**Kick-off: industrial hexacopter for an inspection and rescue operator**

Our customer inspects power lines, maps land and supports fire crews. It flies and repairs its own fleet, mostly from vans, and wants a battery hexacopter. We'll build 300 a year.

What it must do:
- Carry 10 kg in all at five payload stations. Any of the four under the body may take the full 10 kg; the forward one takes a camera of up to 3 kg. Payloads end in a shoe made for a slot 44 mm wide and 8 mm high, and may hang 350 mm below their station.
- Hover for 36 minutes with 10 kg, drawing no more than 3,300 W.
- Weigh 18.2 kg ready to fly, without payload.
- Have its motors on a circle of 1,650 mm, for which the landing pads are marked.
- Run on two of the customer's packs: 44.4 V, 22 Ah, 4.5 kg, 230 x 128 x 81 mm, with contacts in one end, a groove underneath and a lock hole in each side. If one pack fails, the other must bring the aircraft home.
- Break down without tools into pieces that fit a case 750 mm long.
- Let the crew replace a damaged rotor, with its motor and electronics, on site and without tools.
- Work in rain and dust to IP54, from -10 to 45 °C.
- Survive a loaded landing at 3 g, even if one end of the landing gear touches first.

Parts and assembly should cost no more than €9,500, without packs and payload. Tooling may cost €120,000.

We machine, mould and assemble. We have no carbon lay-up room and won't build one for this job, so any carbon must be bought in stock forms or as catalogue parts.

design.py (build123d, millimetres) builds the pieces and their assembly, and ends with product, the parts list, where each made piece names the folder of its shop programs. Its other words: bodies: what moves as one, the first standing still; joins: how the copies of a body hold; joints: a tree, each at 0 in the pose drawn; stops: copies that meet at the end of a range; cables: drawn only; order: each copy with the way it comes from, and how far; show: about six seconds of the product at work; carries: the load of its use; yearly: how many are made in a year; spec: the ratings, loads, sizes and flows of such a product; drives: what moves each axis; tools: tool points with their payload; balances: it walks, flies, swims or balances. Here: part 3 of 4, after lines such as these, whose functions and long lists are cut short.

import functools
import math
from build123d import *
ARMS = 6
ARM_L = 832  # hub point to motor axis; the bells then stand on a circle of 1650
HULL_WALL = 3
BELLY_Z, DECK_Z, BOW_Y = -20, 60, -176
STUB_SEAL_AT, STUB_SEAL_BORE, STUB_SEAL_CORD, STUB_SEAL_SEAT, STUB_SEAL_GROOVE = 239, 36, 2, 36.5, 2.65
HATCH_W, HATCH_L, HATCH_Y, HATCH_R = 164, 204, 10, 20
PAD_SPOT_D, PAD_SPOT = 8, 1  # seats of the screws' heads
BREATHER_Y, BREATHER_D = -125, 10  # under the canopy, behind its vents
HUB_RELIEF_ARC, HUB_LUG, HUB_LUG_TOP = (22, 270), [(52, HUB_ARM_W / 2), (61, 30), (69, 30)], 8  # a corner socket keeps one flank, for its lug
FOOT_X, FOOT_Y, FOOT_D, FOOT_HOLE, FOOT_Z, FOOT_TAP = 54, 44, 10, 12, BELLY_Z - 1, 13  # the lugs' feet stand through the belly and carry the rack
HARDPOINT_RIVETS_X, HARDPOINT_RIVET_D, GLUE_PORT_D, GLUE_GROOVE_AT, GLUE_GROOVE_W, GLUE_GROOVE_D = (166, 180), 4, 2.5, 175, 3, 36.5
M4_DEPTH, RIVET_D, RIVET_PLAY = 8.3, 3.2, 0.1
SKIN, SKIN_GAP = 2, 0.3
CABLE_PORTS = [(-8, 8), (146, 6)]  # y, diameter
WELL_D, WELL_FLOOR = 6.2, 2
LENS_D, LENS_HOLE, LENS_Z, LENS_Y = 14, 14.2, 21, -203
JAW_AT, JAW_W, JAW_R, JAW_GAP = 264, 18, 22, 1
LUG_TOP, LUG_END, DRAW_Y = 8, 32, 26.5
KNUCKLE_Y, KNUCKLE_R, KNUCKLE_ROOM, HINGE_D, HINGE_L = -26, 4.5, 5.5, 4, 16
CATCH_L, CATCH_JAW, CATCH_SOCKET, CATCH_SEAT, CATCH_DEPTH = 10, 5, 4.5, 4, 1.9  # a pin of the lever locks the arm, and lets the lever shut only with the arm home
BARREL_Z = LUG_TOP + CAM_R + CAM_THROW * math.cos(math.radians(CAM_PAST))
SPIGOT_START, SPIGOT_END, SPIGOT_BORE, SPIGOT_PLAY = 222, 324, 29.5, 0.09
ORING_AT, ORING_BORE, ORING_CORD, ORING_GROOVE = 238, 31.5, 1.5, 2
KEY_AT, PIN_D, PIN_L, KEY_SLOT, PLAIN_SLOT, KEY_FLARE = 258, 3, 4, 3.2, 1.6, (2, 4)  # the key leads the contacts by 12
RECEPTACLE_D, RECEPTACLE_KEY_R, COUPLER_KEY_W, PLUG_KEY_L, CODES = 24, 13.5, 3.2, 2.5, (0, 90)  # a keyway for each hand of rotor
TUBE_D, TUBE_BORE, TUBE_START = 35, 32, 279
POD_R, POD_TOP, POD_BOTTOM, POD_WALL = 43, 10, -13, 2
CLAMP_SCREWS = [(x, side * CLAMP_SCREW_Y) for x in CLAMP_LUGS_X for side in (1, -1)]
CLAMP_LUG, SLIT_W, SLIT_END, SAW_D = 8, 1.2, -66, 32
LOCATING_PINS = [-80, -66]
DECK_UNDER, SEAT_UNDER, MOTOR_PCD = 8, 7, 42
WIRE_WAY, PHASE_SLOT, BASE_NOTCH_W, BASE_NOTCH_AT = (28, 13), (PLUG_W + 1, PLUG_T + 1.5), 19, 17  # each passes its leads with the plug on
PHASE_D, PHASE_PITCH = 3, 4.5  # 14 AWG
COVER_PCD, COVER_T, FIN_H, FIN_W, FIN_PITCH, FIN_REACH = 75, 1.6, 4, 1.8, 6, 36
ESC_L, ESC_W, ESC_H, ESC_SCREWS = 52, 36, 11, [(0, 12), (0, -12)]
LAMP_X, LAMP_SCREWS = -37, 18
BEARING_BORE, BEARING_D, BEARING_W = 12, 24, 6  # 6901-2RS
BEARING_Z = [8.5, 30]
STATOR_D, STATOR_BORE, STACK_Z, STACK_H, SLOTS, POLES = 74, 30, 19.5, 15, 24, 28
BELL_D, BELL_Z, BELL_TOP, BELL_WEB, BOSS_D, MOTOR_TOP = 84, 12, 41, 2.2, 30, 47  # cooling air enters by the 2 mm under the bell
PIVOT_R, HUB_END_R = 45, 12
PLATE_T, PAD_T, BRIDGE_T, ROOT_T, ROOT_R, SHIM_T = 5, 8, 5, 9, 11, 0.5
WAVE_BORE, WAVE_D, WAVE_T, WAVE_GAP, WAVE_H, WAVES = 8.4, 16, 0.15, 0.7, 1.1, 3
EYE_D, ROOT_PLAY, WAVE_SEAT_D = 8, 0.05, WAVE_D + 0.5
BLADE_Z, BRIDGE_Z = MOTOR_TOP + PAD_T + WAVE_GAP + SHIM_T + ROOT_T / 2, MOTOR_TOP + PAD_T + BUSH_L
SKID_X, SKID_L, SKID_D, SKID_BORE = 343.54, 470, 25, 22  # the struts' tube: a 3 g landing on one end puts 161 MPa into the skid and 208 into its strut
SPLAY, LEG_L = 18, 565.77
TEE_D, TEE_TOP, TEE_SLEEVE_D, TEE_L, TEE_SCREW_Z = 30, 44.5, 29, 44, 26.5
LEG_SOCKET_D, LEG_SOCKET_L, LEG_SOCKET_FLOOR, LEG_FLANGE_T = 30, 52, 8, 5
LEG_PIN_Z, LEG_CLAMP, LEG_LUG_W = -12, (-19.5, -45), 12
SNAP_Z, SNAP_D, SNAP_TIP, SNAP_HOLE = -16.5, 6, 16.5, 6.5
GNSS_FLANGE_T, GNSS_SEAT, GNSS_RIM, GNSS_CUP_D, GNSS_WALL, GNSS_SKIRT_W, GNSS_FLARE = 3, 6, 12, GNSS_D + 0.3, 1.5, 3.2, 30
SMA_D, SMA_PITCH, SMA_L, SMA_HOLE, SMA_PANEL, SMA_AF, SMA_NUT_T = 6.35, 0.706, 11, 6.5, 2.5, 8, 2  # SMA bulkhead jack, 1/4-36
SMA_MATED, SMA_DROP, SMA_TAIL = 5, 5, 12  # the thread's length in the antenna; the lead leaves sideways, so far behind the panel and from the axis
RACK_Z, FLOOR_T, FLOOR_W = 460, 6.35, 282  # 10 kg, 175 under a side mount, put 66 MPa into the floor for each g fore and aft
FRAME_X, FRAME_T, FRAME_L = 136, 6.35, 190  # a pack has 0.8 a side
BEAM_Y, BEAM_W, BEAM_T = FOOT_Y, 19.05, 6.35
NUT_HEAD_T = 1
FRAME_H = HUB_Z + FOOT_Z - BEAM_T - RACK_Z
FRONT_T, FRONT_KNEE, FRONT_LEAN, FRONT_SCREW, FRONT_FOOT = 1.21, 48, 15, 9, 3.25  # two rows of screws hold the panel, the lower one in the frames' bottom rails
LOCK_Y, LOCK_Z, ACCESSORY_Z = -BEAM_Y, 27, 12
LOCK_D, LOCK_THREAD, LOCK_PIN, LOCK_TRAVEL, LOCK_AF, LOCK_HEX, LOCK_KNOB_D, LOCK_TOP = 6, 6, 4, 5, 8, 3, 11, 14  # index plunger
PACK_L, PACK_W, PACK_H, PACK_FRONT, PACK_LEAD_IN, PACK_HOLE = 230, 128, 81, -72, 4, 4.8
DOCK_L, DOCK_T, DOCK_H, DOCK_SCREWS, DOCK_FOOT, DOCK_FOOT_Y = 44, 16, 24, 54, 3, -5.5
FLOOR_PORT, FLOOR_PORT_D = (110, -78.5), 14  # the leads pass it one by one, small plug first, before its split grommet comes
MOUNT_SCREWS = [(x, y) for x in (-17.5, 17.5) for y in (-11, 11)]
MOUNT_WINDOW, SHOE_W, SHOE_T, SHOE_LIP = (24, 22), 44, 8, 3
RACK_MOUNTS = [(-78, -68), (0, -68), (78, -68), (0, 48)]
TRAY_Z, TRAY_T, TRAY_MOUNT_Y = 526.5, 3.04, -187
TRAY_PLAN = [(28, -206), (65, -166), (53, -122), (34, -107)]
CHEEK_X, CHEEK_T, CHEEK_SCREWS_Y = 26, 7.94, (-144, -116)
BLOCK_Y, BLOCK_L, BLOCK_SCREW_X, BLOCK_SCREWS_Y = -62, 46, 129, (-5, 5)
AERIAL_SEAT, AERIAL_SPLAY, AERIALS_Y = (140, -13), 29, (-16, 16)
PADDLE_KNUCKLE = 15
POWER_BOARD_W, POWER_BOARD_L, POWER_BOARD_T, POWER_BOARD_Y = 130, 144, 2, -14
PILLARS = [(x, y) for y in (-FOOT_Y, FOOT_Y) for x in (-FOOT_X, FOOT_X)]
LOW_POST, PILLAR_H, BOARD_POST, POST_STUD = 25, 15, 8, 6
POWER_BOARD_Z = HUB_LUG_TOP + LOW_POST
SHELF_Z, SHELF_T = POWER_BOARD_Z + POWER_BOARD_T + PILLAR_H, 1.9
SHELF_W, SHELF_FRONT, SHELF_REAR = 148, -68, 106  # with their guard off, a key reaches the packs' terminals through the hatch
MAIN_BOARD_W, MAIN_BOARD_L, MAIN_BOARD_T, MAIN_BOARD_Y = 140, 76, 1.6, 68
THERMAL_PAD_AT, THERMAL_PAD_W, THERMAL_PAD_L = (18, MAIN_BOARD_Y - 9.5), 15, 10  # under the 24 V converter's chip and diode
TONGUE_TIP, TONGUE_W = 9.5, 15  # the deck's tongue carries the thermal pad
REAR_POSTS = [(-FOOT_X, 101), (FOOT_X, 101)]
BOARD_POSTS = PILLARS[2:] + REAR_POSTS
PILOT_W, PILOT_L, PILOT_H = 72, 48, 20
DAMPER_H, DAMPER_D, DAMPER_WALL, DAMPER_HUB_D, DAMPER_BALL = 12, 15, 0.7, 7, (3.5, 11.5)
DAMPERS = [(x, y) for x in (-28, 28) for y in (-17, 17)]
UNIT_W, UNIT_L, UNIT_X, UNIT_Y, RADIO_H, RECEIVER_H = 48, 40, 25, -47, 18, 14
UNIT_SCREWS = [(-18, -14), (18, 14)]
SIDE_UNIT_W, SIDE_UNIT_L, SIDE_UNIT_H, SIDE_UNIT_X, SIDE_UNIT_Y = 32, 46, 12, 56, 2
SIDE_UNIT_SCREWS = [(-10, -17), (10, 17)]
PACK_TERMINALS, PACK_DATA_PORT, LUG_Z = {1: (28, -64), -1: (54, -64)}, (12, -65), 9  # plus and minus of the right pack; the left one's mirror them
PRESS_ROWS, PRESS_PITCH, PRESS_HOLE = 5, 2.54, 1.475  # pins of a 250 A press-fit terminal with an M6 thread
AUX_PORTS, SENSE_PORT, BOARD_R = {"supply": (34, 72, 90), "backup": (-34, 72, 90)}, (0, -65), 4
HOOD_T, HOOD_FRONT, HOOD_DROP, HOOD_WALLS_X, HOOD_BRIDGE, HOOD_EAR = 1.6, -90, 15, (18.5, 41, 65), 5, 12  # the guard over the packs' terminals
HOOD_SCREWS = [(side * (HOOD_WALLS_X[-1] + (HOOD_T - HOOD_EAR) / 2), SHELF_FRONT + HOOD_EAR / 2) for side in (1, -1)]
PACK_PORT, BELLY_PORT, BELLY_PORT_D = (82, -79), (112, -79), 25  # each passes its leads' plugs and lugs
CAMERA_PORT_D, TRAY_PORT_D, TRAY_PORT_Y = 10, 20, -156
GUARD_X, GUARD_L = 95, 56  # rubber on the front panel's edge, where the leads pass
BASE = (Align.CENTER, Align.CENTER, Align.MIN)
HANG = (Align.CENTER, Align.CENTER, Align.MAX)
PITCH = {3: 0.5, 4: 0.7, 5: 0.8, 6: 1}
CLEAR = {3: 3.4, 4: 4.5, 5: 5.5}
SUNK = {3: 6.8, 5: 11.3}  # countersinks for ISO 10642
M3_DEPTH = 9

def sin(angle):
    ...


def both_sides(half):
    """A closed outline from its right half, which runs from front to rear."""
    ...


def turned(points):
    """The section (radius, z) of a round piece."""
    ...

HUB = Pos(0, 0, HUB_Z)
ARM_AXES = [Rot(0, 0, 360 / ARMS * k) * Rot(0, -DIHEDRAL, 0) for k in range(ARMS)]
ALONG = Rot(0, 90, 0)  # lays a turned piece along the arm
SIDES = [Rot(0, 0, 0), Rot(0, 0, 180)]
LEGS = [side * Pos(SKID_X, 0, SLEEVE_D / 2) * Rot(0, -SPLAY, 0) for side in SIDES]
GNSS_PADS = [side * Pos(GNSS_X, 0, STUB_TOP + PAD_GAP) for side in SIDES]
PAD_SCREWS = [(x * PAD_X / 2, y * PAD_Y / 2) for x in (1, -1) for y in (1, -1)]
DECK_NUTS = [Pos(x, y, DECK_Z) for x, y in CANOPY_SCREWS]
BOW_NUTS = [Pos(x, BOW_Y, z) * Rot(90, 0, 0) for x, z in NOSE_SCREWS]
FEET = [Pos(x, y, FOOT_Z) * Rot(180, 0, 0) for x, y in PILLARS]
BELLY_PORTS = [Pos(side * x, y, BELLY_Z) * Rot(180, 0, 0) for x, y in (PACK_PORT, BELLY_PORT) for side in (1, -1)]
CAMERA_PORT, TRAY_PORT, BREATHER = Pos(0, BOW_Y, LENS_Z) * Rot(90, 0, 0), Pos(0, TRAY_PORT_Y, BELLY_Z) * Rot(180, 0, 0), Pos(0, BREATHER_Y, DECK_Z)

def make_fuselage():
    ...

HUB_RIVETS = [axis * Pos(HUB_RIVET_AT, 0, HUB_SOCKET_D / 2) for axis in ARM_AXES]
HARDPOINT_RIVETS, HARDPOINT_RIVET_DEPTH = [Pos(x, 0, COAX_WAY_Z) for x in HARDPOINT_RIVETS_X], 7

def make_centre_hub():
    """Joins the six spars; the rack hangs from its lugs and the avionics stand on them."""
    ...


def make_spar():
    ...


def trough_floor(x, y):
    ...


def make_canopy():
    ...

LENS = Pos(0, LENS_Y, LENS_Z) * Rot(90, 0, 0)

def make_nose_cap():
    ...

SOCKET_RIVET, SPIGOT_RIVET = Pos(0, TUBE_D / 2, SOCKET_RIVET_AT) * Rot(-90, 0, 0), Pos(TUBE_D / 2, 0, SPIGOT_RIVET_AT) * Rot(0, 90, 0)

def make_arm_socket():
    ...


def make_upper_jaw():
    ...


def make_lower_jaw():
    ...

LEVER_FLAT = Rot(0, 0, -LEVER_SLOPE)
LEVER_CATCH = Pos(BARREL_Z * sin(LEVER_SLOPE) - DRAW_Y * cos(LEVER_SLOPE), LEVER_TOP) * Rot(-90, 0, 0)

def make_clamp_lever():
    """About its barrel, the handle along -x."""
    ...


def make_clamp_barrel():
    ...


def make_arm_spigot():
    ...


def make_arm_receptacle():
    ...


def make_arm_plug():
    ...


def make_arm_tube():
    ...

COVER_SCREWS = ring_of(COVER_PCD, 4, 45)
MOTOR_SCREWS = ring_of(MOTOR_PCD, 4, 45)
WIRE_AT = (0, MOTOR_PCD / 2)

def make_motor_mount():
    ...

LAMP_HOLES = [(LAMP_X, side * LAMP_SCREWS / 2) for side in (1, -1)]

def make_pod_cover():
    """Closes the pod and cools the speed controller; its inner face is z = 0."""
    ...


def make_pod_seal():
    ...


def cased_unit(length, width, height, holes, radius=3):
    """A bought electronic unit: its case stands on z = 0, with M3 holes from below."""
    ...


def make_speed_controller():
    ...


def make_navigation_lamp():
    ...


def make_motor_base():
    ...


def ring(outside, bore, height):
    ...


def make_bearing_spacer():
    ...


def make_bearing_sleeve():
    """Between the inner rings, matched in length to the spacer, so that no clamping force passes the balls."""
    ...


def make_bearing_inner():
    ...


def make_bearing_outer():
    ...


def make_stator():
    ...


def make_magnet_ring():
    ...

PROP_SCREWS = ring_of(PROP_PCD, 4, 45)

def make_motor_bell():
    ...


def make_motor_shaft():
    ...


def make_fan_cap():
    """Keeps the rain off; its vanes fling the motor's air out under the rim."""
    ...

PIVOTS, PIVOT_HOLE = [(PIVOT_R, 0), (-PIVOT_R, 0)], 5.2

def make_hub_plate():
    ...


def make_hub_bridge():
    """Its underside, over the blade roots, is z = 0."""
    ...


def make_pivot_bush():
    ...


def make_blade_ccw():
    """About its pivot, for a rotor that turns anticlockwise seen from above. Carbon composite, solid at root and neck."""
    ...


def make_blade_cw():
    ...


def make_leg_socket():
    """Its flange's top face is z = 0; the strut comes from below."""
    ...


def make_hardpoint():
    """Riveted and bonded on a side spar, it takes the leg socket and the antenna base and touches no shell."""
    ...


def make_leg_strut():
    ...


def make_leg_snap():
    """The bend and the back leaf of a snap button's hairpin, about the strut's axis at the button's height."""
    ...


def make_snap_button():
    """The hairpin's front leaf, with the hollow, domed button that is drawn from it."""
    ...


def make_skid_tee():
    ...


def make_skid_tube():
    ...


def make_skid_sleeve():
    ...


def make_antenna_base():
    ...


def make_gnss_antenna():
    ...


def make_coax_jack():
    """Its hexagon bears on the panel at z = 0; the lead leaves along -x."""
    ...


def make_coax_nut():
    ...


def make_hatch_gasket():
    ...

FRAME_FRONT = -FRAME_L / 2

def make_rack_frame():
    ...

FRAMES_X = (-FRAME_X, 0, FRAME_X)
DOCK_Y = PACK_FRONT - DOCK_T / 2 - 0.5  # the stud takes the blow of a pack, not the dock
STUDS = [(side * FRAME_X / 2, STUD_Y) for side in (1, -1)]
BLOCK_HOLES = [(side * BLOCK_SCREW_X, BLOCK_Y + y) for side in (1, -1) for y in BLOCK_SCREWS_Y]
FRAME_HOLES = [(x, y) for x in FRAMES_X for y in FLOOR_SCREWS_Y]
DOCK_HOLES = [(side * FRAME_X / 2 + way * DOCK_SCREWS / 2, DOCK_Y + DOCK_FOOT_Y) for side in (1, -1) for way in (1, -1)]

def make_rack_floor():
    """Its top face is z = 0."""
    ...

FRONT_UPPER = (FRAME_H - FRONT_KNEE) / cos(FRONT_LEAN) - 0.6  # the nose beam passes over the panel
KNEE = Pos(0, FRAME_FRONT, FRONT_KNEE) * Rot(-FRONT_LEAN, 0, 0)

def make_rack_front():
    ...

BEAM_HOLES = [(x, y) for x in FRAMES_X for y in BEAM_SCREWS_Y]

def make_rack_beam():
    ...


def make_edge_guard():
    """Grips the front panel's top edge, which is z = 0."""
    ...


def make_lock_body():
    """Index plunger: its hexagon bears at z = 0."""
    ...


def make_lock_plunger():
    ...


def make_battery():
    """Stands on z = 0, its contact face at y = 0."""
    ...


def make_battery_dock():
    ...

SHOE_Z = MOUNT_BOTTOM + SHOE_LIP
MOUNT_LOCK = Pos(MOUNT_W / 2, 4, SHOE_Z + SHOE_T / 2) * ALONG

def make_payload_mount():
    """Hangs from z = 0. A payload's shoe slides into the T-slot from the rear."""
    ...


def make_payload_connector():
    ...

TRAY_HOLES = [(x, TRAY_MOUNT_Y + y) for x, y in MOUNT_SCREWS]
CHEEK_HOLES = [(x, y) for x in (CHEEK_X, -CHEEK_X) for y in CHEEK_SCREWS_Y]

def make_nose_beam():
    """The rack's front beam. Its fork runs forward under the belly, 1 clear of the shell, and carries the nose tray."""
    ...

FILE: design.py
def tray_outline():
    with BuildSketch() as outline:
        Polygon(*both_sides(TRAY_PLAN), align=None)
        fillet(outline.vertices(), 3)
        with BuildSketch(mode=Mode.SUBTRACT) as windows:
            for side in (1, -1):
                Polygon(*[(side * x, y) for x, y in [(35, -190), (59, -164), (49, -125), (35, -115)]][::side], align=None)
            for front, rear in ((-163, CHEEK_SCREWS_Y[0] - 3), (CHEEK_SCREWS_Y[0] + 3, -115)):  # a bar ties the cheeks
                with Locations((0, (front + rear) / 2)):
                    Rectangle(34, rear - front)
            fillet(windows.vertices(), 4)
        with Locations(*CHEEK_HOLES):
            Circle(CLEAR[4] / 2, mode=Mode.SUBTRACT)
    return outline.sketch


def make_nose_tray():
    with BuildPart() as tray:
        extrude(tray_outline(), amount=-TRAY_T)
        with Locations(*TRAY_HOLES):
            CounterSinkHole(CLEAR[3] / 2, SUNK[3] / 2, TRAY_T, 90)
    return tray.part


CHEEK_H = RACK_Z + FRAME_H - TRAY_Z
CHEEK_BORES = [Pos(x, 0) * Rot(90, 0, 0) for x in CHEEK_SCREWS_Y]
HORN_L, HORN_HOLE_D = 11, 2.5
HORN_HOLES = [Pos(BOW_Y - HORN_L, CHEEK_H + up) * Rot(0, -90, 0) for up in (5, 10, 15)]


def cheek_outline():
    """x runs to the rear, y up. The horn stands before the bow."""
    front = BOW_Y - HORN_L
    with BuildSketch() as outline:
        Polygon((front, 0), (CHEEK_SCREWS_Y[1] + 6, 0), (CHEEK_SCREWS_Y[1] + 6, CHEEK_H), (BOW_Y - 1, CHEEK_H), (BOW_Y - 1, CHEEK_H + 19), (front + 3, CHEEK_H + 19), align=None)
        fillet(outline.vertices().sort_by_distance((BOW_Y, CHEEK_H))[0], 3.5)
        fillet(outline.vertices().group_by(Axis.Y)[-1], 2.5)
        for x, length in ((sum(CHEEK_SCREWS_Y) / 2, 16), (-164, 28)):
            with Locations((x, CHEEK_H / 2)):
                SlotOverall(length, 6, mode=Mode.SUBTRACT)
    return outline.sketch


def make_tray_cheek():
    with BuildPart() as cheek:
        extrude(cheek_outline(), amount=CHEEK_T / 2, both=True)
        with Locations(*CHEEK_BORES):
            Hole(CLEAR[4] / 2)
        with Locations(*HORN_HOLES):
            Hole(HORN_HOLE_D / 2, HORN_L)
    return cheek.part


AERIAL = Pos(AERIAL_SEAT[0], 0, AERIAL_SEAT[1]) * Rot(0, 180 - AERIAL_SPLAY, 0)  # z runs along the aerial
BLOCK_IN = BLOCK_SCREW_X - 3.5
BLOCK_SECTION = [(BLOCK_IN, 0), (BLOCK_IN, -11), *[((AERIAL * Pos(u, 0)).position.X, (AERIAL * Pos(u, 0)).position.Z) for u in (6, -6)], (FLOOR_W / 2 + 2, 0)]
BLOCK_JACKS = [Pos(0, y) * AERIAL * Pos(0, 0, -SMA_PANEL) * Rot(0, 0, 180) for y in AERIALS_Y]
BLOCK_TAPS = [Pos(BLOCK_SCREW_X, y) for y in BLOCK_SCREWS_Y]


def jack_pocket():
    """Keeps a jack's hexagon from turning, and lets its lead out along -x."""
    with BuildSketch() as pocket:
        with Locations((-6.4, 0)):
            SlotCenterToCenter(16, SMA_AF + 0.2)
    return pocket.sketch


def make_aerial_block():
    """Hangs under the right edge of the floor, from z = 0."""
    with BuildPart() as block:
        with BuildSketch(Plane.XZ):
            Polygon(*BLOCK_SECTION, align=None)
        extrude(amount=BLOCK_L / 2, both=True)
        for jack in BLOCK_JACKS:
            extrude(jack_pocket().moved(jack), amount=-20, mode=Mode.SUBTRACT)
        with Locations(*BLOCK_JACKS):
            Hole(SMA_HOLE / 2)
        with Locations(*BLOCK_TAPS):
            Hole(1.5, M3_DEPTH)
    return block.part


def aerial(knuckle, length, width, thick, stem):
    """Its coupling nut begins at z = 0."""
    with BuildPart() as body:
        Cylinder(4.5, stem, align=BASE)
        with Locations((0, 0, stem)):
            Sphere(5.2)
        with BuildSketch(Plane(Pos(0, 0, stem) * Rot(0, -knuckle, 0) * Rot(90, 0, 0))) as outline:
            Polygon((-5.5, 0), (5.5, 0), (width / 2, 16), (width / 2, length), (-width / 2, length), (-width / 2, 16), align=None)
            fillet(outline.vertices().group_by(Axis.Y)[-1], 1.5)
        extrude(amount=thick / 2, both=True)
        Cylinder(SMA_D / 2, SMA_MATED + 0.6, align=BASE, mode=Mode.SUBTRACT)
    return body.part


def make_video_aerial():
    return aerial(0, 144, 15, 11, 19)


def make_link_aerial():
    return aerial(PADDLE_KNUCKLE, 98, 23, 8, 11.5)


def board(width, length, thickness, holes, pegs=(), terminals=()):
    with BuildPart() as bare:
        with BuildSketch():
            RectangleRounded(width, length, BOARD_R)
            with Locations(*holes):
                Circle(1.6, mode=Mode.SUBTRACT)
            for peg in pegs:
                with Locations(peg):
                    Circle(1.5, mode=Mode.SUBTRACT)
            for terminal in terminals:
                with Locations(terminal), GridLocations(PRESS_PITCH, PRESS_PITCH, PRESS_ROWS, PRESS_ROWS):
                    Circle(PRESS_HOLE / 2, mode=Mode.SUBTRACT)
        extrude(amount=thickness)
    return bare.part


POWER_BOARD_HOLES = [(x, y - POWER_BOARD_Y) for x, y in PILLARS]
MAIN_BOARD_HOLES = [(x, y - MAIN_BOARD_Y) for x, y in BOARD_POSTS]


def make_power_board():
    pegs = [(AUX_PORTS["supply"][0], AUX_PORTS["supply"][1] - 4.68)]  # Micro-Fit 3.0 socket
    return board(POWER_BOARD_W, POWER_BOARD_L, POWER_BOARD_T, POWER_BOARD_HOLES, pegs, [(side * x, y) for side in (1, -1) for x, y in PACK_TERMINALS.values()])


def make_main_board():
    return board(MAIN_BOARD_W, MAIN_BOARD_L, MAIN_BOARD_T, MAIN_BOARD_HOLES)


UNIT_HOLES = [(side * x + u, y + v) for x, y, screws in ((UNIT_X, UNIT_Y, UNIT_SCREWS), (SIDE_UNIT_X, SIDE_UNIT_Y, SIDE_UNIT_SCREWS)) for side in (1, -1) for u, v in screws]


def deck_outline():
    with BuildSketch() as outline:
        with Locations((0, (SHELF_FRONT + SHELF_REAR) / 2)):
            RectangleRounded(SHELF_W, SHELF_REAR - SHELF_FRONT, BOARD_R)
        for y, width, length in ((63, 92, 66), (0, 44, 40)):  # the power board's warm air rises through these
            with Locations((0, y)):
                RectangleRounded(width, length, 6, mode=Mode.SUBTRACT)
        with Locations((TONGUE_TIP, THERMAL_PAD_AT[1])):
            RectangleRounded(FOOT_X - TONGUE_TIP, TONGUE_W, BOARD_R, align=(Align.MIN, Align.CENTER))
        with Locations(*PILLARS, *REAR_POSTS, *DAMPERS, *UNIT_HOLES):
            Circle(CLEAR[3] / 2, mode=Mode.SUBTRACT)
    return outline.sketch


def make_avionics_deck():
    """The radios' heat sink: it spreads their 11 W, and metal pillars lead them on through hub and rack into the open air."""
    with BuildPart() as deck:
        extrude(deck_outline(), amount=SHELF_T)
        with Locations(*HOOD_SCREWS):
            Hole(1.5)  # M3
    return deck.part


def make_thermal_pad():
    """Leads the 24 V converter's heat into the deck; as squeezed between deck and main board."""
    with BuildPart() as pad:
        Box(THERMAL_PAD_W, THERMAL_PAD_L, BOARD_POST, align=BASE)
    return pad.part


def make_terminal_guard():
    """Roofs the packs' four terminals and walls each in; their leads leave at the front, and all others pass over it. Its ears lie on the deck, at z = 0."""
    length, half = SHELF_FRONT - HOOD_FRONT, HOOD_WALLS_X[-1] + HOOD_T / 2
    with BuildPart() as guard:
        with BuildSketch() as roof:
            with Locations((0, HOOD_FRONT)):
                Rectangle(2 * half, length, align=(Align.CENTER, Align.MIN))
                Rectangle(2 * HOOD_WALLS_X[0] - HOOD_T, length - HOOD_BRIDGE, align=(Align.CENTER, Align.MIN), mode=Mode.SUBTRACT)  # over the data sockets
            with Locations(*HOOD_SCREWS):
                Rectangle(HOOD_EAR, HOOD_EAR)
            fillet([v for v in roof.vertices() if v.Y > HOOD_FRONT + 1], 2)
            with Locations(*HOOD_SCREWS):
                Circle(CLEAR[3] / 2, mode=Mode.SUBTRACT)
        extrude(amount=HOOD_T)
        with Locations(*[(side * x, HOOD_FRONT) for x in HOOD_WALLS_X for side in (1, -1)]):
            Box(HOOD_T, length - 0.5, HOOD_DROP, align=(Align.CENTER, Align.MIN, Align.MAX))
    return guard.part


def make_flight_controller():
    with BuildPart() as unit:
        add(cased_unit(PILOT_W, PILOT_L, PILOT_H - 8, DAMPERS))
        Box(38, 38, PILOT_H, align=BASE)  # the three inertial units and two barometers
    return unit.part


def make_radio():
    with BuildPart() as unit:
        add(cased_unit(UNIT_W, UNIT_L, RADIO_H, UNIT_SCREWS))
        with Locations((0, 0, RADIO_H)):
            with GridLocations(0, 4.5, 1, 7):
                Box(UNIT_W - 12, 2.5, 8, mode=Mode.SUBTRACT)
    return unit.part


def make_rtk_receiver():
    return cased_unit(UNIT_W, UNIT_L, RECEIVER_H, UNIT_SCREWS)


def make_side_unit():
    return cased_unit(SIDE_UNIT_W, SIDE_UNIT_L, SIDE_UNIT_H, SIDE_UNIT_SCREWS)


def make_camera():
    """Its lens's front is z = 0. It is sealed in itself, since the nose is vented above and drains below."""
    with BuildPart() as camera:
        revolve(turned([(0, -0.2), (4.5, -1.2), (5.5, -1.2), (5.5, 0), (LENS_D / 2, 0), (LENS_D / 2, -10), (0, -10)]), Axis.Z)
        with Locations((0, 0, -10)):
            Box(19, 19, 10, align=HANG)
    return camera.part


def make_damper():
    """A thin silicone ball between a tapped hub and a stud."""
    hub_r, (low, high) = DAMPER_HUB_D / 2, DAMPER_BALL
    with BuildPart() as damper:
        with BuildSketch(Plane.XZ):
            with BuildLine():
                outer, inner = (ThreePointArc((hub_r - 0.5, low + inset), (DAMPER_D / 2 - inset, (low + high) / 2), (hub_r - 0.5, high - inset)) for inset in (0, DAMPER_WALL))
                for end in (0, 1):
                    Line(outer @ end, inner @ end)
            make_face()
        revolve(axis=Axis.Z)
        with Locations((0, 0, (low + high) / 2)):
            Cylinder(0.5, DAMPER_D, rotation=(90, 0, 0), align=BASE, mode=Mode.SUBTRACT)  # vent
        Cylinder(hub_r, 5, align=BASE)
        with Locations((0, 0, DAMPER_H)):
            Cylinder(hub_r, 1.5, align=HANG)
            Cylinder(1.5, 5, align=BASE)
        Cylinder(1.5, 4.5, align=BASE, mode=Mode.SUBTRACT)
    return damper.part


# Standard parts
CAP_HEAD, BUTTON_HEAD, SUNK_HEAD = {3: (5.5, 2.5), 4: (7, 3)}, {3: (5.7, 1.65, 2), 4: (7.6, 2.2, 2.5), 5: (9.5, 2.75, 3)}, {3: (6.72, 2), 5: (11.2, 3)}


def screw(head, d, length, key, depth):
    with BuildPart() as part:
        revolve(turned([(0, -length), (d * 0.39, -length), (d / 2, d * 0.11 - length), *head, (0, head[-1][1])]), Axis.Z)
        with BuildSketch(Plane.XY.offset(head[-1][1])):
            RegularPolygon(key / 2, 6, major_radius=False)
        extrude(amount=-depth, mode=Mode.SUBTRACT)
    return part.part


@functools.cache
def make_cap_screw(d, length):
    across, key = CAP_HEAD[d]
    return screw([(d / 2, 0), (across / 2, 0), (across / 2, d * 0.9), (across * 0.45, d)], d, length, key, d * 0.55)


@functools.cache
def make_button_screw(d, length):
    across, high, key = BUTTON_HEAD[d]
    return screw([(d / 2, 0), (across / 2, 0), (across / 2, high * 0.15), (across * 0.45, high * 0.4), (across * 0.21, high)], d, length, key, high * 0.6)


@functools.cache
def make_sunk_screw(d, length):
    across, key = SUNK_HEAD[d]
    return screw([(d / 2, (d - across) / 2), (across / 2, 0)], d, length, key, d * 0.4)


def make_thumb_screw():
    with BuildPart() as part:
        revolve(turned([(0, -12), (1.6, -12), (2, -11.6), (2, 0), (4, 0), (4, 6), (8, 6), (8, 9.5), (0, 9.5)]), Axis.Z)
    return part.part


LOCK_NUTS = {3: (5.5, 2.4, 4), 4: (7, 3.2, 5)}  # across flats, height of the hexagon, height


def make_lock_nut(d):
    flats, hexagon, height = LOCK_NUTS[d]
    with BuildPart() as nut:
        with BuildSketch():
            RegularPolygon(flats / 2, 6, major_radius=False)
            Circle(d / 2, mode=Mode.SUBTRACT)
        extrude(amount=hexagon)
        revolve(turned([(d / 2, hexagon), (flats / 2 - 0.15, hexagon), (flats / 2 - 0.15, height - 0.4), (flats / 2 - 0.55, height), (d / 2, height)]), Axis.Z)  # nylon insert
    return nut.part


def make_dowel(length, d=PIN_D):
    with BuildPart() as pin:
        Cylinder(d / 2, length, align=BASE)
        chamfer(pin.edges().filter_by(GeomType.CIRCLE), 0.3)
    return pin.part


RIVET_NUTS = {3: (8, 15, 5, 12)}  # head, length under it, start and end of the thread


def make_rivet_nut(d):
    """Its closed end keeps water out of the fuselage. Drawn without the collar that folds behind the wall"""
    head, length, start, end = RIVET_NUTS[d]
    with BuildPart() as nut:
        revolve(turned([(0, -length), (d / 2 + 0.6, -length), (d / 2 + 1, 0.4 - length), (d / 2 + 1, 0), (head / 2, 0), (head / 2, NUT_HEAD_T), (d / 2 + 0.35, NUT_HEAD_T),
                        (d / 2 + 0.35, -start), (d / 2, -start), (d / 2, -end), (0, -end - 1)]), Axis.Z)
    return nut.part


def make_blind_rivet(length, d=RIVET_D):
    """As set, it fills its hole. Drawn without the bulb behind the wall"""
    r = (d + RIVET_PLAY) / 2
    with BuildPart() as rivet:
        revolve(turned([(1, -length), (r, -length), (r, 0), (d, 0), (d, 0.3), (r + 0.5, 0.9), (1, 1)]), Axis.Z)
    return rivet.part


def make_standoff(length):
    with BuildPart() as standoff:
        with BuildSketch():
            RegularPolygon(2.75, 6, major_radius=False)
        extrude(amount=length)
        with Locations((0, 0, length)):
            Hole(1.5, POST_STUD)
        Cylinder(1.5, POST_STUD, align=HANG)
    return standoff.part


def make_grommet(hole, bore, flange, panel=HULL_WALL):
    with BuildPart() as grommet:
        revolve(turned([(bore / 2, 2), (bore / 2, -panel - 2), (flange / 2, -panel - 2), (flange / 2, -panel), (hole / 2, -panel), (hole / 2, 0), (flange / 2, 0), (flange / 2, 2)]), Axis.Z)
    return grommet.part


PHASES, COAX_LEAD_D, BUSH_COLLAR = (-PHASE_PITCH, 0, PHASE_PITCH), 2.5, 1.5


def make_lead_bush():
    """Slit to each hole, it is clipped over the leads after their plug has passed the slot, and bedded in sealant with them."""
    length, width = PHASE_SLOT
    with BuildPart() as bush:
        for grow, height in ((0, POD_TOP - SEAT_UNDER + 2), (2, -BUSH_COLLAR)):
            with BuildSketch():
                SlotOverall(length + grow, width + grow)
                with Locations(*[(x, 0) for x in PHASES]):
                    Circle(PHASE_D / 2, mode=Mode.SUBTRACT)
                    Rectangle(0.2, width, align=(Align.CENTER, Align.MIN), mode=Mode.SUBTRACT)
            extrude(amount=height)
    return bush.part


def make_breather():
    """Membrane vent: the barometers read the air under the canopy, out of the rotors' wash."""
    r = BREATHER_D / 2
    with BuildPart() as vent:
        revolve(turned([(r - 1.2, -HULL_WALL - 2.5), (r - 0.3, -HULL_WALL - 2.5), (r + 0.4, -HULL_WALL), (r, -HULL_WALL), (r, 0), (r + 2.5, 0), (r + 2.5, 4), (r + 1.5, 5), (0, 5), (0, 3.5), (r - 1.2, 3.5)]), Axis.Z)
        with Locations((0, 0, 2.5)):
            for turn in (0, 90):
                Box(2 * BREATHER_D, 3, 1.5, rotation=(0, 0, turn), mode=Mode.SUBTRACT)
    return vent.part


def make_blind_grommet(hole):
    with BuildPart() as plug:
        revolve(turned([(0, -SKIN - 2), (hole / 2, -SKIN - 2), (hole / 2 + 0.8, -SKIN - 0.1), (hole / 2, -SKIN - 0.1), (hole / 2, 0), (hole / 2 + 1.5, 0), (hole / 2 + 1, 0.8), (0, 1)]), Axis.Z)
    return plug.part


def make_blade_spring():
    """At its free height, its troughs on z = 0."""
    with BuildPart() as wave:
        for i in range(13):
            with BuildSketch(Plane.XZ.rotated((0, 0, 30 * i / WAVES))):
                with Locations((WAVE_BORE / 2, (WAVE_H - WAVE_T) * sin(15 * i) ** 2)):
                    Rectangle((WAVE_D - WAVE_BORE) / 2, WAVE_T, align=Align.MIN)
        loft()
    with BuildPart() as spring:
        with PolarLocations(0, WAVES):
            add(wave.part)
    return spring.part


def make_o_ring(bore, cord):
    with BuildPart() as seal:
        Torus((bore + cord) / 2, cord / 2)
    return seal.part


# Where the copies stand
FLIP = Rot(180, 0, 0)
ARM_AT = [HUB * axis for axis in ARM_AXES]
TURNED_AT = [arm * ALONG for arm in ARM_AT]
COLLAR_AT = [arm * Pos(JAW_AT, 0, 0) * Location(Plane.YZ) for arm in ARM_AT]
POD_AT = [arm * Pos(ARM_L, 0, 0) for arm in ARM_AT]
PROP_AT = [pod * Rot(0, 0, 90) for pod in POD_AT]
BLADE_AT = [prop * side * Pos(PIVOT_R, 0, BLADE_Z) for prop in PROP_AT for side in SIDES]
CLOCKWISE = range(0, ARMS, 2)
COUPLER_AT = [at * Rot(0, 0, CODES[k in CLOCKWISE]) for k, at in enumerate(TURNED_AT)]  # coded, so that an arm mates only with a socket of its own hand
LEVER_AT = [collar * Pos(DRAW_Y, BARREL_Z) * LEVER_FLAT for collar in COLLAR_AT]
RACK = Pos(0, 0, RACK_Z)
UNDER_RACK = RACK * Pos(0, 0, -FLOOR_T)
UPRIGHT = Location(Plane.YZ)
MOUNT_AT = [*[UNDER_RACK * Pos(x, y) for x, y in RACK_MOUNTS], Pos(0, TRAY_MOUNT_Y, TRAY_Z - TRAY_T)]
OVER_MOUNTS = [*[RACK * Pos(x, y) for x, y in RACK_MOUNTS], Pos(0, TRAY_MOUNT_Y, TRAY_Z)]
BLOCK_AT = [UNDER_RACK * Pos(0, BLOCK_Y) * side for side in SIDES]
AERIAL_JACK_AT = [[UNDER_RACK * Pos(0, BLOCK_Y + y) * side * Pos(0, -AERIALS_Y[0]) * BLOCK_JACKS[0] for side in SIDES] for y in AERIALS_Y]
JACK_AT = [*[HUB * pad for pad in GNSS_PADS], *AERIAL_JACK_AT[0], *AERIAL_JACK_AT[1]]
AERIAL_MATED = Pos(0, 0, SMA_L - SMA_MATED) * Rot(0, 0, 180)
PACK_LOCK_AT = [RACK * Pos(side * (FRAME_X + FRAME_T / 2), LOCK_Y, LOCK_Z) * Rot(0, side * 90, 0) for side in (1, -1)]
LOCK_AT = PACK_LOCK_AT + [mount * MOUNT_LOCK for mount in MOUNT_AT]
SHELF = HUB * Pos(0, 0, SHELF_Z)
SHELF_TOP = SHELF * Pos(0, 0, SHELF_T)
POWER_BOARD = HUB * Pos(0, POWER_BOARD_Y, POWER_BOARD_Z)
MAIN_BOARD = SHELF_TOP * Pos(0, MAIN_BOARD_Y, BOARD_POST)
LEG_TOP = [leg * Pos(0, 0, LEG_L) for leg in LEGS]
SNAP_AT = [top * Pos(0, 0, SNAP_Z) for top in LEG_TOP]
LEG_SCREW_AT = [top * Pos(LEG_CLAMP[0], LEG_LUG_W / 2, LEG_CLAMP[1]) * Rot(-90, 0, 0) for top in LEG_TOP]

SEATED = Pos(0, 0, NUT_HEAD_T + WELL_FLOOR)


def copies(piece, places, *offsets):
    """The piece at each offset of each place."""
    return [piece.moved(place * offset) for place in places for offset in offsets or [Pos()]]


def pattern(points, z=0, turn=Rot()):
    return [Pos(x, y, z) * turn for x, y in points]


if __name__ == "__main__":
    assembly = Compound(children=[
        HUB * make_fuselage(),  # Fuselage-1
        HUB * make_canopy(),  # Canopy-1
        HUB * make_nose_cap(),  # Nose cap-1
        HUB * Pos(0, HATCH_Y, DECK_Z) * make_hatch_gasket(),  # Hatch gasket-1
        HUB * Pos(0, CABLE_PORTS[0][0], trough_floor(0, CABLE_PORTS[0][0])) * make_blind_grommet(CABLE_PORTS[0][1]),  # Front port plug-1
        HUB * Pos(0, CABLE_PORTS[1][0], trough_floor(0, CABLE_PORTS[1][0])) * make_blind_grommet(CABLE_PORTS[1][1]),  # Rear port plug-1
        *copies(make_rivet_nut(3), [HUB], *DECK_NUTS, *BOW_NUTS),  # Rivet nut M3
        *copies(make_cap_screw(3, 12), [HUB * at for at in DECK_NUTS + BOW_NUTS], SEATED),  # Canopy screw
        *copies(make_grommet(BELLY_PORT_D, 19, 28), [HUB], *BELLY_PORTS),  # Large grommet
        HUB * CAMERA_PORT * make_grommet(CAMERA_PORT_D, 6, 12),  # Small grommet-1
        HUB * TRAY_PORT * make_grommet(TRAY_PORT_D, 15, 23),  # Tray grommet-1
        HUB * BREATHER * make_breather(),  # Breather-1
        HUB * LENS * make_camera(),  # Camera-1
        HUB * make_centre_hub(),  # Centre hub-1
        *copies(make_spar(), TURNED_AT),  # Spar
        *copies(make_blind_rivet(6), [HUB], *HUB_RIVETS),  # Hub rivet
        *copies(make_blind_rivet(5), TURNED_AT, SOCKET_RIVET),  # Socket rivet
        *copies(make_hardpoint(), [HUB], *SIDES),  # Hardpoint
        *copies(make_blind_rivet(6.5, HARDPOINT_RIVET_D), [HUB * side for side in SIDES], *HARDPOINT_RIVETS),  # Hardpoint rivet
        *copies(make_antenna_base(), [HUB], *GNSS_PADS),  # Antenna base
        *copies(make_button_screw(4, 14), [HUB * pad for pad in GNSS_PADS], *pattern(PAD_SCREWS, GNSS_FLANGE_T - PAD_SPOT)),  # Antenna base screw
        *copies(make_gnss_antenna(), [HUB * pad for pad in GNSS_PADS], Pos(0, 0, GNSS_SEAT)),  # Satellite antenna
        *copies(make_coax_jack(), JACK_AT),  # Coax jack
        *copies(make_coax_nut(), JACK_AT, Pos(0, 0, SMA_PANEL)),  # Coax nut

        *copies(make_arm_socket(), TURNED_AT),  # Arm socket
        *copies(make_o_ring(STUB_SEAL_BORE, STUB_SEAL_CORD), TURNED_AT, Pos(0, 0, STUB_SEAL_AT)),  # Stub seal
        *copies(make_arm_receptacle(), COUPLER_AT),  # Arm receptacle
        *copies(make_upper_jaw(), COLLAR_AT),  # Upper jaw
        *copies(make_lower_jaw(), COLLAR_AT, FLIP),  # Lower jaw
        *copies(make_dowel(PIN_L), COLLAR_AT, Pos(0, -JAW_R) * Rot(-90, 0, 0)),  # Collar pin
        *copies(make_dowel(HINGE_L, HINGE_D), COLLAR_AT, Pos(KNUCKLE_Y, 0, -HINGE_L / 2)),  # Hinge pin
        *copies(make_clamp_lever(), LEVER_AT),  # Clamp lever
        *copies(make_dowel(CATCH_L), LEVER_AT, LEVER_CATCH * FLIP),  # Catch pin
        *copies(make_clamp_barrel(), COLLAR_AT, Pos(DRAW_Y, BARREL_Z)),  # Clamp barrel
        *copies(make_cap_screw(4, 25), COLLAR_AT, Pos(DRAW_Y, -LUG_TOP) * Rot(90, 0, 0)),  # Draw screw

        *copies(make_arm_spigot(), TURNED_AT),  # Arm spigot
        *copies(make_o_ring(ORING_BORE, ORING_CORD), TURNED_AT, Pos(0, 0, ORING_AT)),  # Spigot seal
        *copies(make_dowel(PIN_L), TURNED_AT, Pos(0, SPIGOT_BORE / 2, KEY_AT) * Rot(-90, 0, 0)),  # Key pin
        *copies(make_blind_rivet(5), TURNED_AT, SPIGOT_RIVET),  # Spigot rivet
        *copies(make_arm_plug(), COUPLER_AT),  # Arm plug
        *copies(make_arm_tube(), TURNED_AT),  # Arm tube
        *copies(make_motor_mount(), POD_AT),  # Motor mount
        *copies(make_cap_screw(3, 16), POD_AT, *pattern(CLAMP_SCREWS, CLAMP_LUG)),  # Tube clamp screw
        *copies(make_dowel(PIN_L), POD_AT, *[Pos(x, 0, TUBE_BORE / 2) for x in LOCATING_PINS]),  # Locating pin
        *copies(make_pod_cover(), POD_AT, Pos(0, 0, POD_BOTTOM)),  # Pod cover
        *copies(make_pod_seal(), POD_AT, Pos(0, 0, POD_BOTTOM)),  # Pod seal
        *copies(make_button_screw(3, 8), POD_AT, *pattern(COVER_SCREWS, POD_BOTTOM - COVER_T, FLIP)),  # Cover screw
        *copies(make_speed_controller(), POD_AT, Pos(0, 0, POD_BOTTOM)),  # Speed controller
        *copies(make_button_screw(3, 6), POD_AT, *pattern(ESC_SCREWS, POD_BOTTOM - COVER_T, FLIP)),  # Controller screw
        *copies(make_navigation_lamp(), POD_AT, Pos(LAMP_X, 0, POD_BOTTOM - COVER_T)),  # Navigation lamp
        *copies(make_button_screw(3, 8), POD_AT, *pattern(LAMP_HOLES, POD_BOTTOM)),  # Lamp screw

        *copies(make_motor_base(), POD_AT),  # Motor base
        *copies(make_button_screw(4, 10), POD_AT, *pattern(MOTOR_SCREWS, SEAT_UNDER, FLIP)),  # Motor screw
        *copies(make_lead_bush(), POD_AT, Pos(*WIRE_AT, SEAT_UNDER)),  # Lead bush
        *copies(make_stator(), POD_AT, Pos(0, 0, STACK_Z)),  # Stator
        *copies(make_bearing_outer(), POD_AT, *[Pos(0, 0, z) for z in BEARING_Z]),  # Bearing outer ring
        *copies(make_bearing_inner(), POD_AT, *[Pos(0, 0, z) for z in BEARING_Z]),  # Bearing inner ring
        *copies(make_bearing_spacer(), POD_AT, Pos(0, 0, BEARING_Z[0] + BEARING_W)),  # Bearing spacer
        *copies(make_bearing_sleeve(), POD_AT, Pos(0, 0, BEARING_Z[0] + BEARING_W)),  # Bearing sleeve
        *copies(make_motor_bell(), POD_AT),  # Motor bell
        *copies(make_magnet_ring(), POD_AT, Pos(0, 0, STACK_Z)),  # Magnet ring
        *copies(make_motor_shaft(), POD_AT),  # Motor shaft
        *copies(ring(15, 5.3, 1.2), POD_AT, Pos(0, 0, BEARING_Z[0] - 1.2)),  # Retainer washer
        *copies(make_button_screw(5, 10), POD_AT, Pos(0, 0, BEARING_Z[0] - 1.2) * FLIP),  # Retainer screw
        *copies(make_fan_cap(), POD_AT),  # Fan cap

        *copies(make_hub_plate(), PROP_AT, Pos(0, 0, MOTOR_TOP)),  # Hub plate
        *copies(make_cap_screw(3, 12), PROP_AT, *pattern(PROP_SCREWS, MOTOR_TOP + PLATE_T)),  # Hub screw
        *copies(make_hub_bridge(), PROP_AT, Pos(0, 0, BRIDGE_Z)),  # Hub bridge
        *copies(make_pivot_bush(), PROP_AT, *pattern(PIVOTS, MOTOR_TOP + PAD_T)),  # Pivot bush
        *copies(ring(2 * ROOT_R, EYE_D + 0.2, SHIM_T), BLADE_AT, Pos(0, 0, -ROOT_T / 2 - SHIM_T), Pos(0, 0, ROOT_T / 2)),  # Blade washer
        *copies(make_blade_spring(), BLADE_AT, Pos(0, 0, -ROOT_T / 2 - SHIM_T - (WAVE_GAP + WAVE_H) / 2)),  # Blade spring
        *copies(make_button_screw(5, 22), PROP_AT, *pattern(PIVOTS, BRIDGE_Z + BRIDGE_T)),  # Pivot screw
        *copies(make_blade_cw(), [at for i, at in enumerate(BLADE_AT) if i // 2 in CLOCKWISE]),  # Blade CW
        *copies(make_blade_ccw(), [at for i, at in enumerate(BLADE_AT) if i // 2 not in CLOCKWISE]),  # Blade CCW

        *copies(make_leg_socket(), LEG_TOP),  # Leg socket
        *copies(make_cap_screw(4, 16), LEG_TOP, *pattern(PAD_SCREWS, PAD_SPOT - LEG_FLANGE_T, FLIP)),  # Leg socket screw
        *copies(make_dowel(LEG_SOCKET_D), LEG_TOP, Pos(0, LEG_SOCKET_D / 2, LEG_PIN_Z) * Rot(90, 0, 0)),  # Leg pin
        *copies(make_thumb_screw(), LEG_SCREW_AT),  # Leg thumb screw
        *copies(make_leg_strut(), LEGS),  # Leg strut
        *copies(make_leg_snap(), SNAP_AT),  # Leg snap
        *copies(make_snap_button(), SNAP_AT),  # Snap button
        *copies(make_skid_tee(), LEGS),  # Skid tee
        *copies(make_button_screw(3, 35), LEGS, Pos(0, 0.1 - TEE_D / 2, TEE_SCREW_Z) * Rot(90, 0, 0)),  # Tee screw
        *copies(make_lock_nut(3), LEGS, Pos(0, TEE_D / 2 - 0.1, TEE_SCREW_Z) * Rot(-90, 0, 0)),  # Tee nut
        *copies(make_skid_tube(), LEGS, Pos(0, SKID_L / 2) * Rot(90, 0, 0)),  # Skid tube
        *copies(make_skid_sleeve(), LEGS, *[side * Pos(0, SKID_L / 2) * Rot(90, 0, 0) for side in SIDES]),  # Skid sleeve

        RACK * make_rack_floor(),  # Rack floor-1
        *copies(make_rack_frame(), [RACK], *[Pos(x, 0) * UPRIGHT for x in FRAMES_X]),  # Rack frame
        *copies(make_sunk_screw(3, 12), [UNDER_RACK], *pattern(FRAME_HOLES, 0, FLIP)),  # Floor screw
        *copies(make_grommet(FLOOR_PORT_D, 11, 16.5, FLOOR_T), [RACK], *[Pos(side * FLOOR_PORT[0], FLOOR_PORT[1]) for side in (1, -1)]),  # Floor grommet
        *copies(make_cap_screw(4, 12), [RACK], *pattern(STUDS)),  # Stop stud
        *copies(make_lock_nut(4), [UNDER_RACK], *pattern(STUDS, 0, FLIP)),  # Stud nut
        PACK_LOCK_AT[0] * Pos(LOCK_Z - ACCESSORY_Z, 0) * make_cap_screw(3, 6),  # Accessory screw-1
        RACK * make_rack_front(),  # Rack front-1
        *copies(make_edge_guard(), [RACK * KNEE], Pos(GUARD_X, 0, FRONT_UPPER), Pos(-GUARD_X, 0, FRONT_UPPER)),  # Edge guard
        *copies(make_button_screw(3, 8), [RACK * KNEE], *[Pos(x, -FRONT_T, FRONT_SCREW) * Rot(90, 0, 0) for x in FRAMES_X]),  # Front screw
        *copies(make_button_screw(3, 8), [RACK], *[Pos(x, FRAME_FRONT - FRONT_T, FRONT_FOOT) * Rot(90, 0, 0) for x in FRAMES_X]),  # Foot screw
        RACK * Pos(0, -BEAM_Y, FRAME_H) * make_nose_beam(),  # Nose beam-1
        RACK * Pos(0, BEAM_Y, FRAME_H) * make_rack_beam(),  # Rack beam-1
        *copies(make_sunk_screw(3, 12), [RACK * Pos(0, y, FRAME_H) for y in (-BEAM_Y, BEAM_Y)], *pattern(BEAM_HOLES, BEAM_T)),  # Beam screw
        *copies(make_sunk_screw(5, 16), [HUB * foot for foot in FEET], Pos(0, 0, BEAM_T)),  # Rack bolt
        *copies(make_battery_dock(), [RACK], Pos(FRAME_X / 2, DOCK_Y), Pos(-FRAME_X / 2, DOCK_Y)),  # Battery dock
        *copies(make_cap_screw(3, 6), [RACK], *pattern(DOCK_HOLES, DOCK_FOOT)),  # Dock screw
        *copies(make_battery(), [RACK], Pos(FRAME_X / 2, PACK_FRONT), Pos(-FRAME_X / 2, PACK_FRONT)),  # Battery
        *copies(make_lock_body(), LOCK_AT),  # Lock body
        *copies(make_lock_plunger(), LOCK_AT),  # Lock plunger
        *copies(make_payload_mount(), MOUNT_AT),  # Payload mount
        *copies(make_sunk_screw(3, 12), OVER_MOUNTS[:-1], *pattern(MOUNT_SCREWS)),  # Mount screw
        *copies(make_sunk_screw(3, 10), OVER_MOUNTS[-1:], *pattern(MOUNT_SCREWS)),  # Nose mount screw
        *copies(make_payload_connector(), MOUNT_AT, Pos(0, 0, SHOE_Z + SHOE_T)),  # Payload connector
        Pos(0, 0, TRAY_Z) * make_nose_tray(),  # Nose tray-1
        *copies(make_tray_cheek(), [Pos(0, 0, TRAY_Z)], Pos(CHEEK_X, 0) * UPRIGHT, Pos(-CHEEK_X, 0) * UPRIGHT),  # Tray cheek
        *copies(make_cap_screw(4, 25), [Pos(0, 0, TRAY_Z)], *pattern(CHEEK_HOLES, -TRAY_T, FLIP)),  # Tray screw
        *copies(make_aerial_block(), BLOCK_AT),  # Aerial block
        *copies(make_sunk_screw(3, 12), [RACK], *pattern(BLOCK_HOLES)),  # Block screw
        *copies(make_video_aerial(), AERIAL_JACK_AT[0], AERIAL_MATED),  # Video aerial
        *copies(make_link_aerial(), AERIAL_JACK_AT[1], AERIAL_MATED),  # Link aerial

        *copies(make_standoff(LOW_POST), [HUB], *pattern(PILLARS, HUB_LUG_TOP)),  # Floor standoff
        POWER_BOARD * make_power_board(),  # Power board-1
        *copies(make_standoff(PILLAR_H), [POWER_BOARD], *pattern(POWER_BOARD_HOLES, POWER_BOARD_T)),  # Deck pillar
        SHELF * make_avionics_deck(),  # Avionics deck-1
        *copies(make_button_screw(3, 6), [SHELF_TOP], *pattern(PILLARS[:2])),  # Deck screw
        SHELF_TOP * make_terminal_guard(),  # Terminal guard-1
        *copies(make_button_screw(3, 6), [SHELF_TOP], *pattern(HOOD_SCREWS, HOOD_T)),  # Guard screw
        *copies(make_standoff(BOARD_POST), [SHELF_TOP], *pattern(BOARD_POSTS)),  # Board standoff
        *copies(make_lock_nut(3), [SHELF], *pattern(REAR_POSTS, 0, FLIP)),  # Standoff nut
        *copies(make_button_screw(3, 6), [MAIN_BOARD], *pattern(MAIN_BOARD_HOLES, MAIN_BOARD_T)),  # Board screw
        MAIN_BOARD * make_main_board(),  # Main board-1
        SHELF_TOP * Pos(*THERMAL_PAD_AT) * make_thermal_pad(),  # Thermal pad-1
        *copies(make_damper(), [SHELF_TOP], *pattern(DAMPERS)),  # Damper
        *copies(make_button_screw(3, 6), [SHELF], *pattern(DAMPERS + UNIT_HOLES, 0, FLIP)),  # Unit screw
        SHELF_TOP * Pos(0, 0, DAMPER_H) * make_flight_controller(),  # Flight controller-1
        SHELF_TOP * Pos(UNIT_X, UNIT_Y) * make_radio(),  # Radio-1
        SHELF_TOP * Pos(-UNIT_X, UNIT_Y) * make_rtk_receiver(),  # RTK receiver-1
        SHELF_TOP * Pos(SIDE_UNIT_X, SIDE_UNIT_Y) * make_side_unit(),  # Link radio-1
        SHELF_TOP * Pos(-SIDE_UNIT_X, SIDE_UNIT_Y) * make_side_unit(),  # Ethernet switch-1
    ])


def named(name, *numbers):
    return [f"{name}-{n}" for n in numbers]


def of(name, k, each=1):
    """The copies of a piece that belong to arm, leg or mount k."""
    return named(name, *range(k * each + 1, (k + 1) * each + 1))


def point(place, *at):
    return [round(v, 3) for v in (place * Pos(*at)).position] if at else [round(v, 3) for v in place.position]


def way(place, x, y, z):
    return [round(v, 6) for v in (place * Pos(x, y, z)).position - place.position]


def put(names, place=Pos(), towards=(0, 0, 1), travel=40):
    return {"put": names, "from": way(place, *towards), "travel": travel}


def blades(k):
    return of("Blade CW" if k in CLOCKWISE else "Blade CCW", k // 2, 2)


def made(name, material, finish, **more):
    return {name: {"folder": name.lower().replace(" ", "_"), "material": material, "finish": finish, **more}}


def bought(name, what, finish="blackened steel", material=None, grams=None, **more):
    return {name: {"bought": what, "finish": finish, **({"material": material, "grams": grams} if material else {}), **more}}


def tapped(holes, z0, z1, d=3, male=False):
    return [{"male": male, "d": d, "pitch": PITCH.get(d, SMA_PITCH), "from": [x, y, z0], "to": [x, y, z1]} for x, y in holes]


AXIS, UP, DOWN, OUT, IN, FRONT, REAR = [(0, 0)], (0, 0, 1), (0, 0, -1), (1, 0, 0), (-1, 0, 0), (0, -1, 0), (0, 1, 0)
ALLOY, HARD_ALLOY, SHEET_ALLOY, CASTING = "aluminium 6061-T6", "aluminium 7075-T6", "aluminium 5052-H32", "aluminium A380"
BLACK, PAINT, CARBON, RED = "#1d1d1f anodised", "#1d1d1f paint", "#232325 plastic", "#f2140c plastic"
MOTOR = "frameless outrunner motor 7415, 24 slots 28 poles, N45SH magnets, 100 rpm/V, 50 V 45 A, 2.2 N m continuous at 45 C"
COUPLER = "potted blind-mate connector, shrouded and keyed, 2 x 60 A and 4 signal contacts, floating"
PLUNGER = "spring-loaded index plunger M6, pin 4, stroke 5, stainless"
SMA_COUPLING = tapped(AXIS, 0, SMA_MATED + 0.6, SMA_D)
SNAP = "snap button for a tube of 22 bore, button 6, hairpin of strip 8 x 0.5, 38 wide when free"
PIECES = {
    **made("Fuselage", "PA6", CARBON), **made("Canopy", "ASA", RED), **made("Nose cap", "ASA", RED), **made("Hatch gasket", "foam", "dark grey foam"),
    **made("Centre hub", HARD_ALLOY, BLACK), **made("Hardpoint", ALLOY, BLACK), **made("Antenna base", ALLOY, BLACK),
    **made("Arm socket", HARD_ALLOY, BLACK), **made("Upper jaw", HARD_ALLOY, BLACK), **made("Lower jaw", HARD_ALLOY, BLACK), **made("Clamp lever", HARD_ALLOY, BLACK), **made("Clamp barrel", "stainless steel 303", "stainless steel"),
    **made("Arm spigot", HARD_ALLOY, BLACK), **made("Motor mount", CASTING, PAINT), **made("Pod cover", CASTING, PAINT), **made("Pod seal", "foam", "dark grey foam"),
    **made("Motor base", ALLOY, BLACK), **made("Bearing spacer", ALLOY, "aluminium"), **made("Bearing sleeve", ALLOY, "aluminium"), **made("Motor bell", ALLOY, BLACK), **made("Motor shaft", "stainless steel 303", "stainless steel"),
    **made("Fan cap", "PA6-GF30", CARBON), **made("Hub plate", HARD_ALLOY, BLACK), **made("Hub bridge", HARD_ALLOY, BLACK), **made("Pivot bush", "stainless steel 303", "stainless steel"),
    **made("Leg socket", ALLOY, BLACK), **made("Skid tee", ALLOY, BLACK), **made("Skid sleeve", "rubber EPDM", "black rubber"),

    **made("Rack floor", SHEET_ALLOY, BLACK), **made("Rack front", SHEET_ALLOY, BLACK), **made("Rack beam", HARD_ALLOY, BLACK), **made("Nose beam", HARD_ALLOY, BLACK), **made("Nose tray", SHEET_ALLOY, BLACK), **made("Tray cheek", ALLOY, BLACK),
    **made("Rack frame", ALLOY, BLACK), **made("Payload mount", ALLOY, BLACK), **made("Aerial block", "aluminium 6063-T6", BLACK), **made("Avionics deck", SHEET_ALLOY, BLACK),
    **made("Power board", "FR4", "green"), **made("Main board", "FR4", "green"), **made("Terminal guard", "ASA", "black plastic"),

    **bought("Arm tube", "carbon fibre tube 35 x 32, cut and drilled", CARBON, "carbon fibre", 122),
    **bought("Spar", "carbon fibre tube 35 x 32, cut and drilled", CARBON, "carbon fibre", 43),
    **{name: entry for hand in ("CW", "CCW") for name, entry in bought(f"Blade {hand}", f"folding propeller blade 31 inch {hand}, carbon-epoxy, from a balanced pair", "#3a3a3c plastic", "carbon fibre", 45).items()},
    **bought("Leg strut", "carbon fibre tube 25 x 22, cut, notched and drilled", CARBON, "carbon fibre", 92),
    **bought("Skid tube", "carbon fibre tube 25 x 22", CARBON, "carbon fibre", 79),
    **bought("Stator", MOTOR, "copper", "silicon steel and copper", 260), **bought("Magnet ring", MOTOR, "nickel", "steel ring with neodymium magnets", 80),
    **bought("Bearing inner ring", "BEARING 6901", "steel"), **bought("Bearing outer ring", "BEARING 6901", "steel"),
    **bought("Speed controller", "potted sensorless speed controller 12S 60 A, with a 12 V lamp outlet", "black plastic", "aluminium and epoxy", 48, threads=tapped(ESC_SCREWS, 0, 6)),
    **bought("Navigation lamp", "sealed LED navigation lamp 12 V 1 W, with M3 brass inserts", "black plastic", "polycarbonate", 8, threads=tapped([(0, y) for _, y in LAMP_HOLES], 0, -7.5)),
    **bought("Arm receptacle", COUPLER + ", receptacle", "black plastic", "nylon and plated copper", 12.5), **bought("Arm plug", COUPLER + ", plug", "black plastic", "nylon and plated copper", 12),
    **bought("Battery", "smart lithium battery 12S 44.4 V 22 Ah with protection board, thermistor, fuse, anti-spark switch and sunk sockets", "#1d1d1f plastic", "lithium polymer cells in a case", 4525),
    **bought("Battery dock", "potted blind-mate battery connector 180 A, polarised, 2 power and 3 shorter signal blades, contacts floating 1 mm, IP67 mated", "black plastic", "nylon and plated copper", 29),
    **bought("Payload connector", "potted spring-pin connector, 12 contacts, 24 V 3 A, CAN and Ethernet", "black plastic", "nylon and plated brass", 5),
    **bought("Flight controller", "flight controller, three inertial units, two barometers, three CAN buses and two separate supply inputs, 5 V 3 W", "dark grey paint", "aluminium", 70, threads=tapped(DAMPERS, 0, 6)),
    **bought("Radio", "video and data radio 2.4 GHz with Ethernet, 12 V 8 W", "dark grey paint", "aluminium", 68, threads=tapped(UNIT_SCREWS, 0, 6)),
    **bought("Link radio", "command link radio 1.4 GHz, two aerial ports, 5 V 2 W", "dark grey paint", "aluminium", 24, threads=tapped(SIDE_UNIT_SCREWS, 0, 6)),
    **bought("Ethernet switch", "miniature Ethernet switch, six ports 100BASE-TX, 12 V 1 W", "dark grey paint", "aluminium", 20, threads=tapped(SIDE_UNIT_SCREWS, 0, 6)),
    **bought("RTK receiver", "dual-antenna RTK receiver, 5 V 1 W", "dark grey paint", "aluminium", 42, threads=tapped(UNIT_SCREWS, 0, 6)),
    **bought("Camera", "sealed pilot's camera module 19 x 19, IP67, with a potted lead, 12 V 1 W", "black plastic", "ABS and glass", 9),
    **bought("Satellite antenna", "helical RTK antenna, SMA", CARBON, "ABS", 17, threads=SMA_COUPLING),
    **bought("Video aerial", "blade aerial 2.4 GHz, SMA", CARBON, "ABS", 18, threads=SMA_COUPLING),
    **bought("Link aerial", "hinged paddle aerial 1.4 GHz, SMA", CARBON, "ABS", 15, threads=SMA_COUPLING),
    **bought("Coax jack", "SMA bulkhead jack, right angle, sealed, crimped on RG316", "gold", "brass", 4, threads=tapped(AXIS, 1, SMA_L, SMA_D, True)),
    **bought("Coax nut", "SMA panel nut 1/4-36", "gold", "brass", 0.4, threads=tapped(AXIS, 0, SMA_NUT_T, SMA_D)),
    **bought("Lock body", PLUNGER, "blackened steel", "stainless steel", 1.6, threads=tapped(AXIS, 0, -LOCK_THREAD, LOCK_D, True)), **bought("Lock plunger", PLUNGER, "black plastic", "stainless steel and nylon", 2.4),
    **bought("Breather", "snap-in membrane vent IP67 for a 10 mm hole", "black plastic", "nylon and PTFE", 0.8),
    **bought("Damper", "hollow silicone ball damper 15 x 12 M3, stud and tapped hole, 35 Shore A, 0.37 N a mm along and 0.18 across", "black rubber", "silicone and steel", 1.5, threads=tapped(AXIS, 0, 4.5) + tapped(AXIS, DAMPER_H, DAMPER_H + 5, 3, True)),
    **{name: entry for d in RIVET_NUTS for name, entry in bought(f"Rivet nut M{d}", f"closed-end blind rivet nut M{d}, flat head, sheet 2-3.5, steel", "zinc steel", "zinc steel", d * d / 7,
                                                               threads=tapped(AXIS, -RIVET_NUTS[d][2], -RIVET_NUTS[d][3], d)).items()},
    **{name: entry for post, length in (("Floor standoff", LOW_POST), ("Deck pillar", PILLAR_H), ("Board standoff", BOARD_POST))
       for name, entry in bought(post, f"hexagon standoff M3 x {length}, male-female, aluminium", "aluminium", "aluminium", round(0.07 * length, 1),
                                 threads=tapped(AXIS, length, length - POST_STUD) + tapped(AXIS, 0, -POST_STUD, 3, True)).items()},
    **{name: entry for place, length in (("Hub", 8), ("Socket", 6), ("Spigot", 6))
       for name, entry in bought(f"{place} rivet", f"blind rivet {RIVET_D} x {length}, dome head, stainless, ISO 15983", "blackened steel", "stainless steel", 0.5).items()},
    **bought("Hardpoint rivet", f"blind rivet {HARDPOINT_RIVET_D} x 8, dome head, stainless, ISO 15983", "blackened steel", "stainless steel", 0.9),
    **bought("Large grommet", "rubber grommet for a 25 mm hole, 25 x 19, 3 mm panel", "black rubber", "rubber", 3),
    **bought("Small grommet", "rubber grommet for a 10 mm hole, 10 x 6, 3 mm panel", "black rubber", "rubber", 0.8),
    **bought("Tray grommet", "rubber grommet for a 20 mm hole, 20 x 15, 3 mm panel", "black rubber", "rubber", 2),
    **bought("Floor grommet", "split rubber grommet for a 14 mm hole, 14 x 11, 6.4 mm panel", "black rubber", "rubber", 1),
    **bought("Thermal pad", "self-adhesive silicone thermal pad 15 x 10, 10 thick, 6 W/mK, 40 Shore 00", "grey rubber", "silicone", 4.8),
    **bought("Edge guard", "rubber edge trim, U section for 1.2 mm sheet, cut to length", "black rubber", "rubber", 1.2),
    **bought("Front port plug", "blind rubber grommet for an 8 mm hole", "black rubber", "rubber", 0.3),
    **bought("Rear port plug", "blind rubber grommet for a 6 mm hole", "black rubber", "rubber", 0.2),
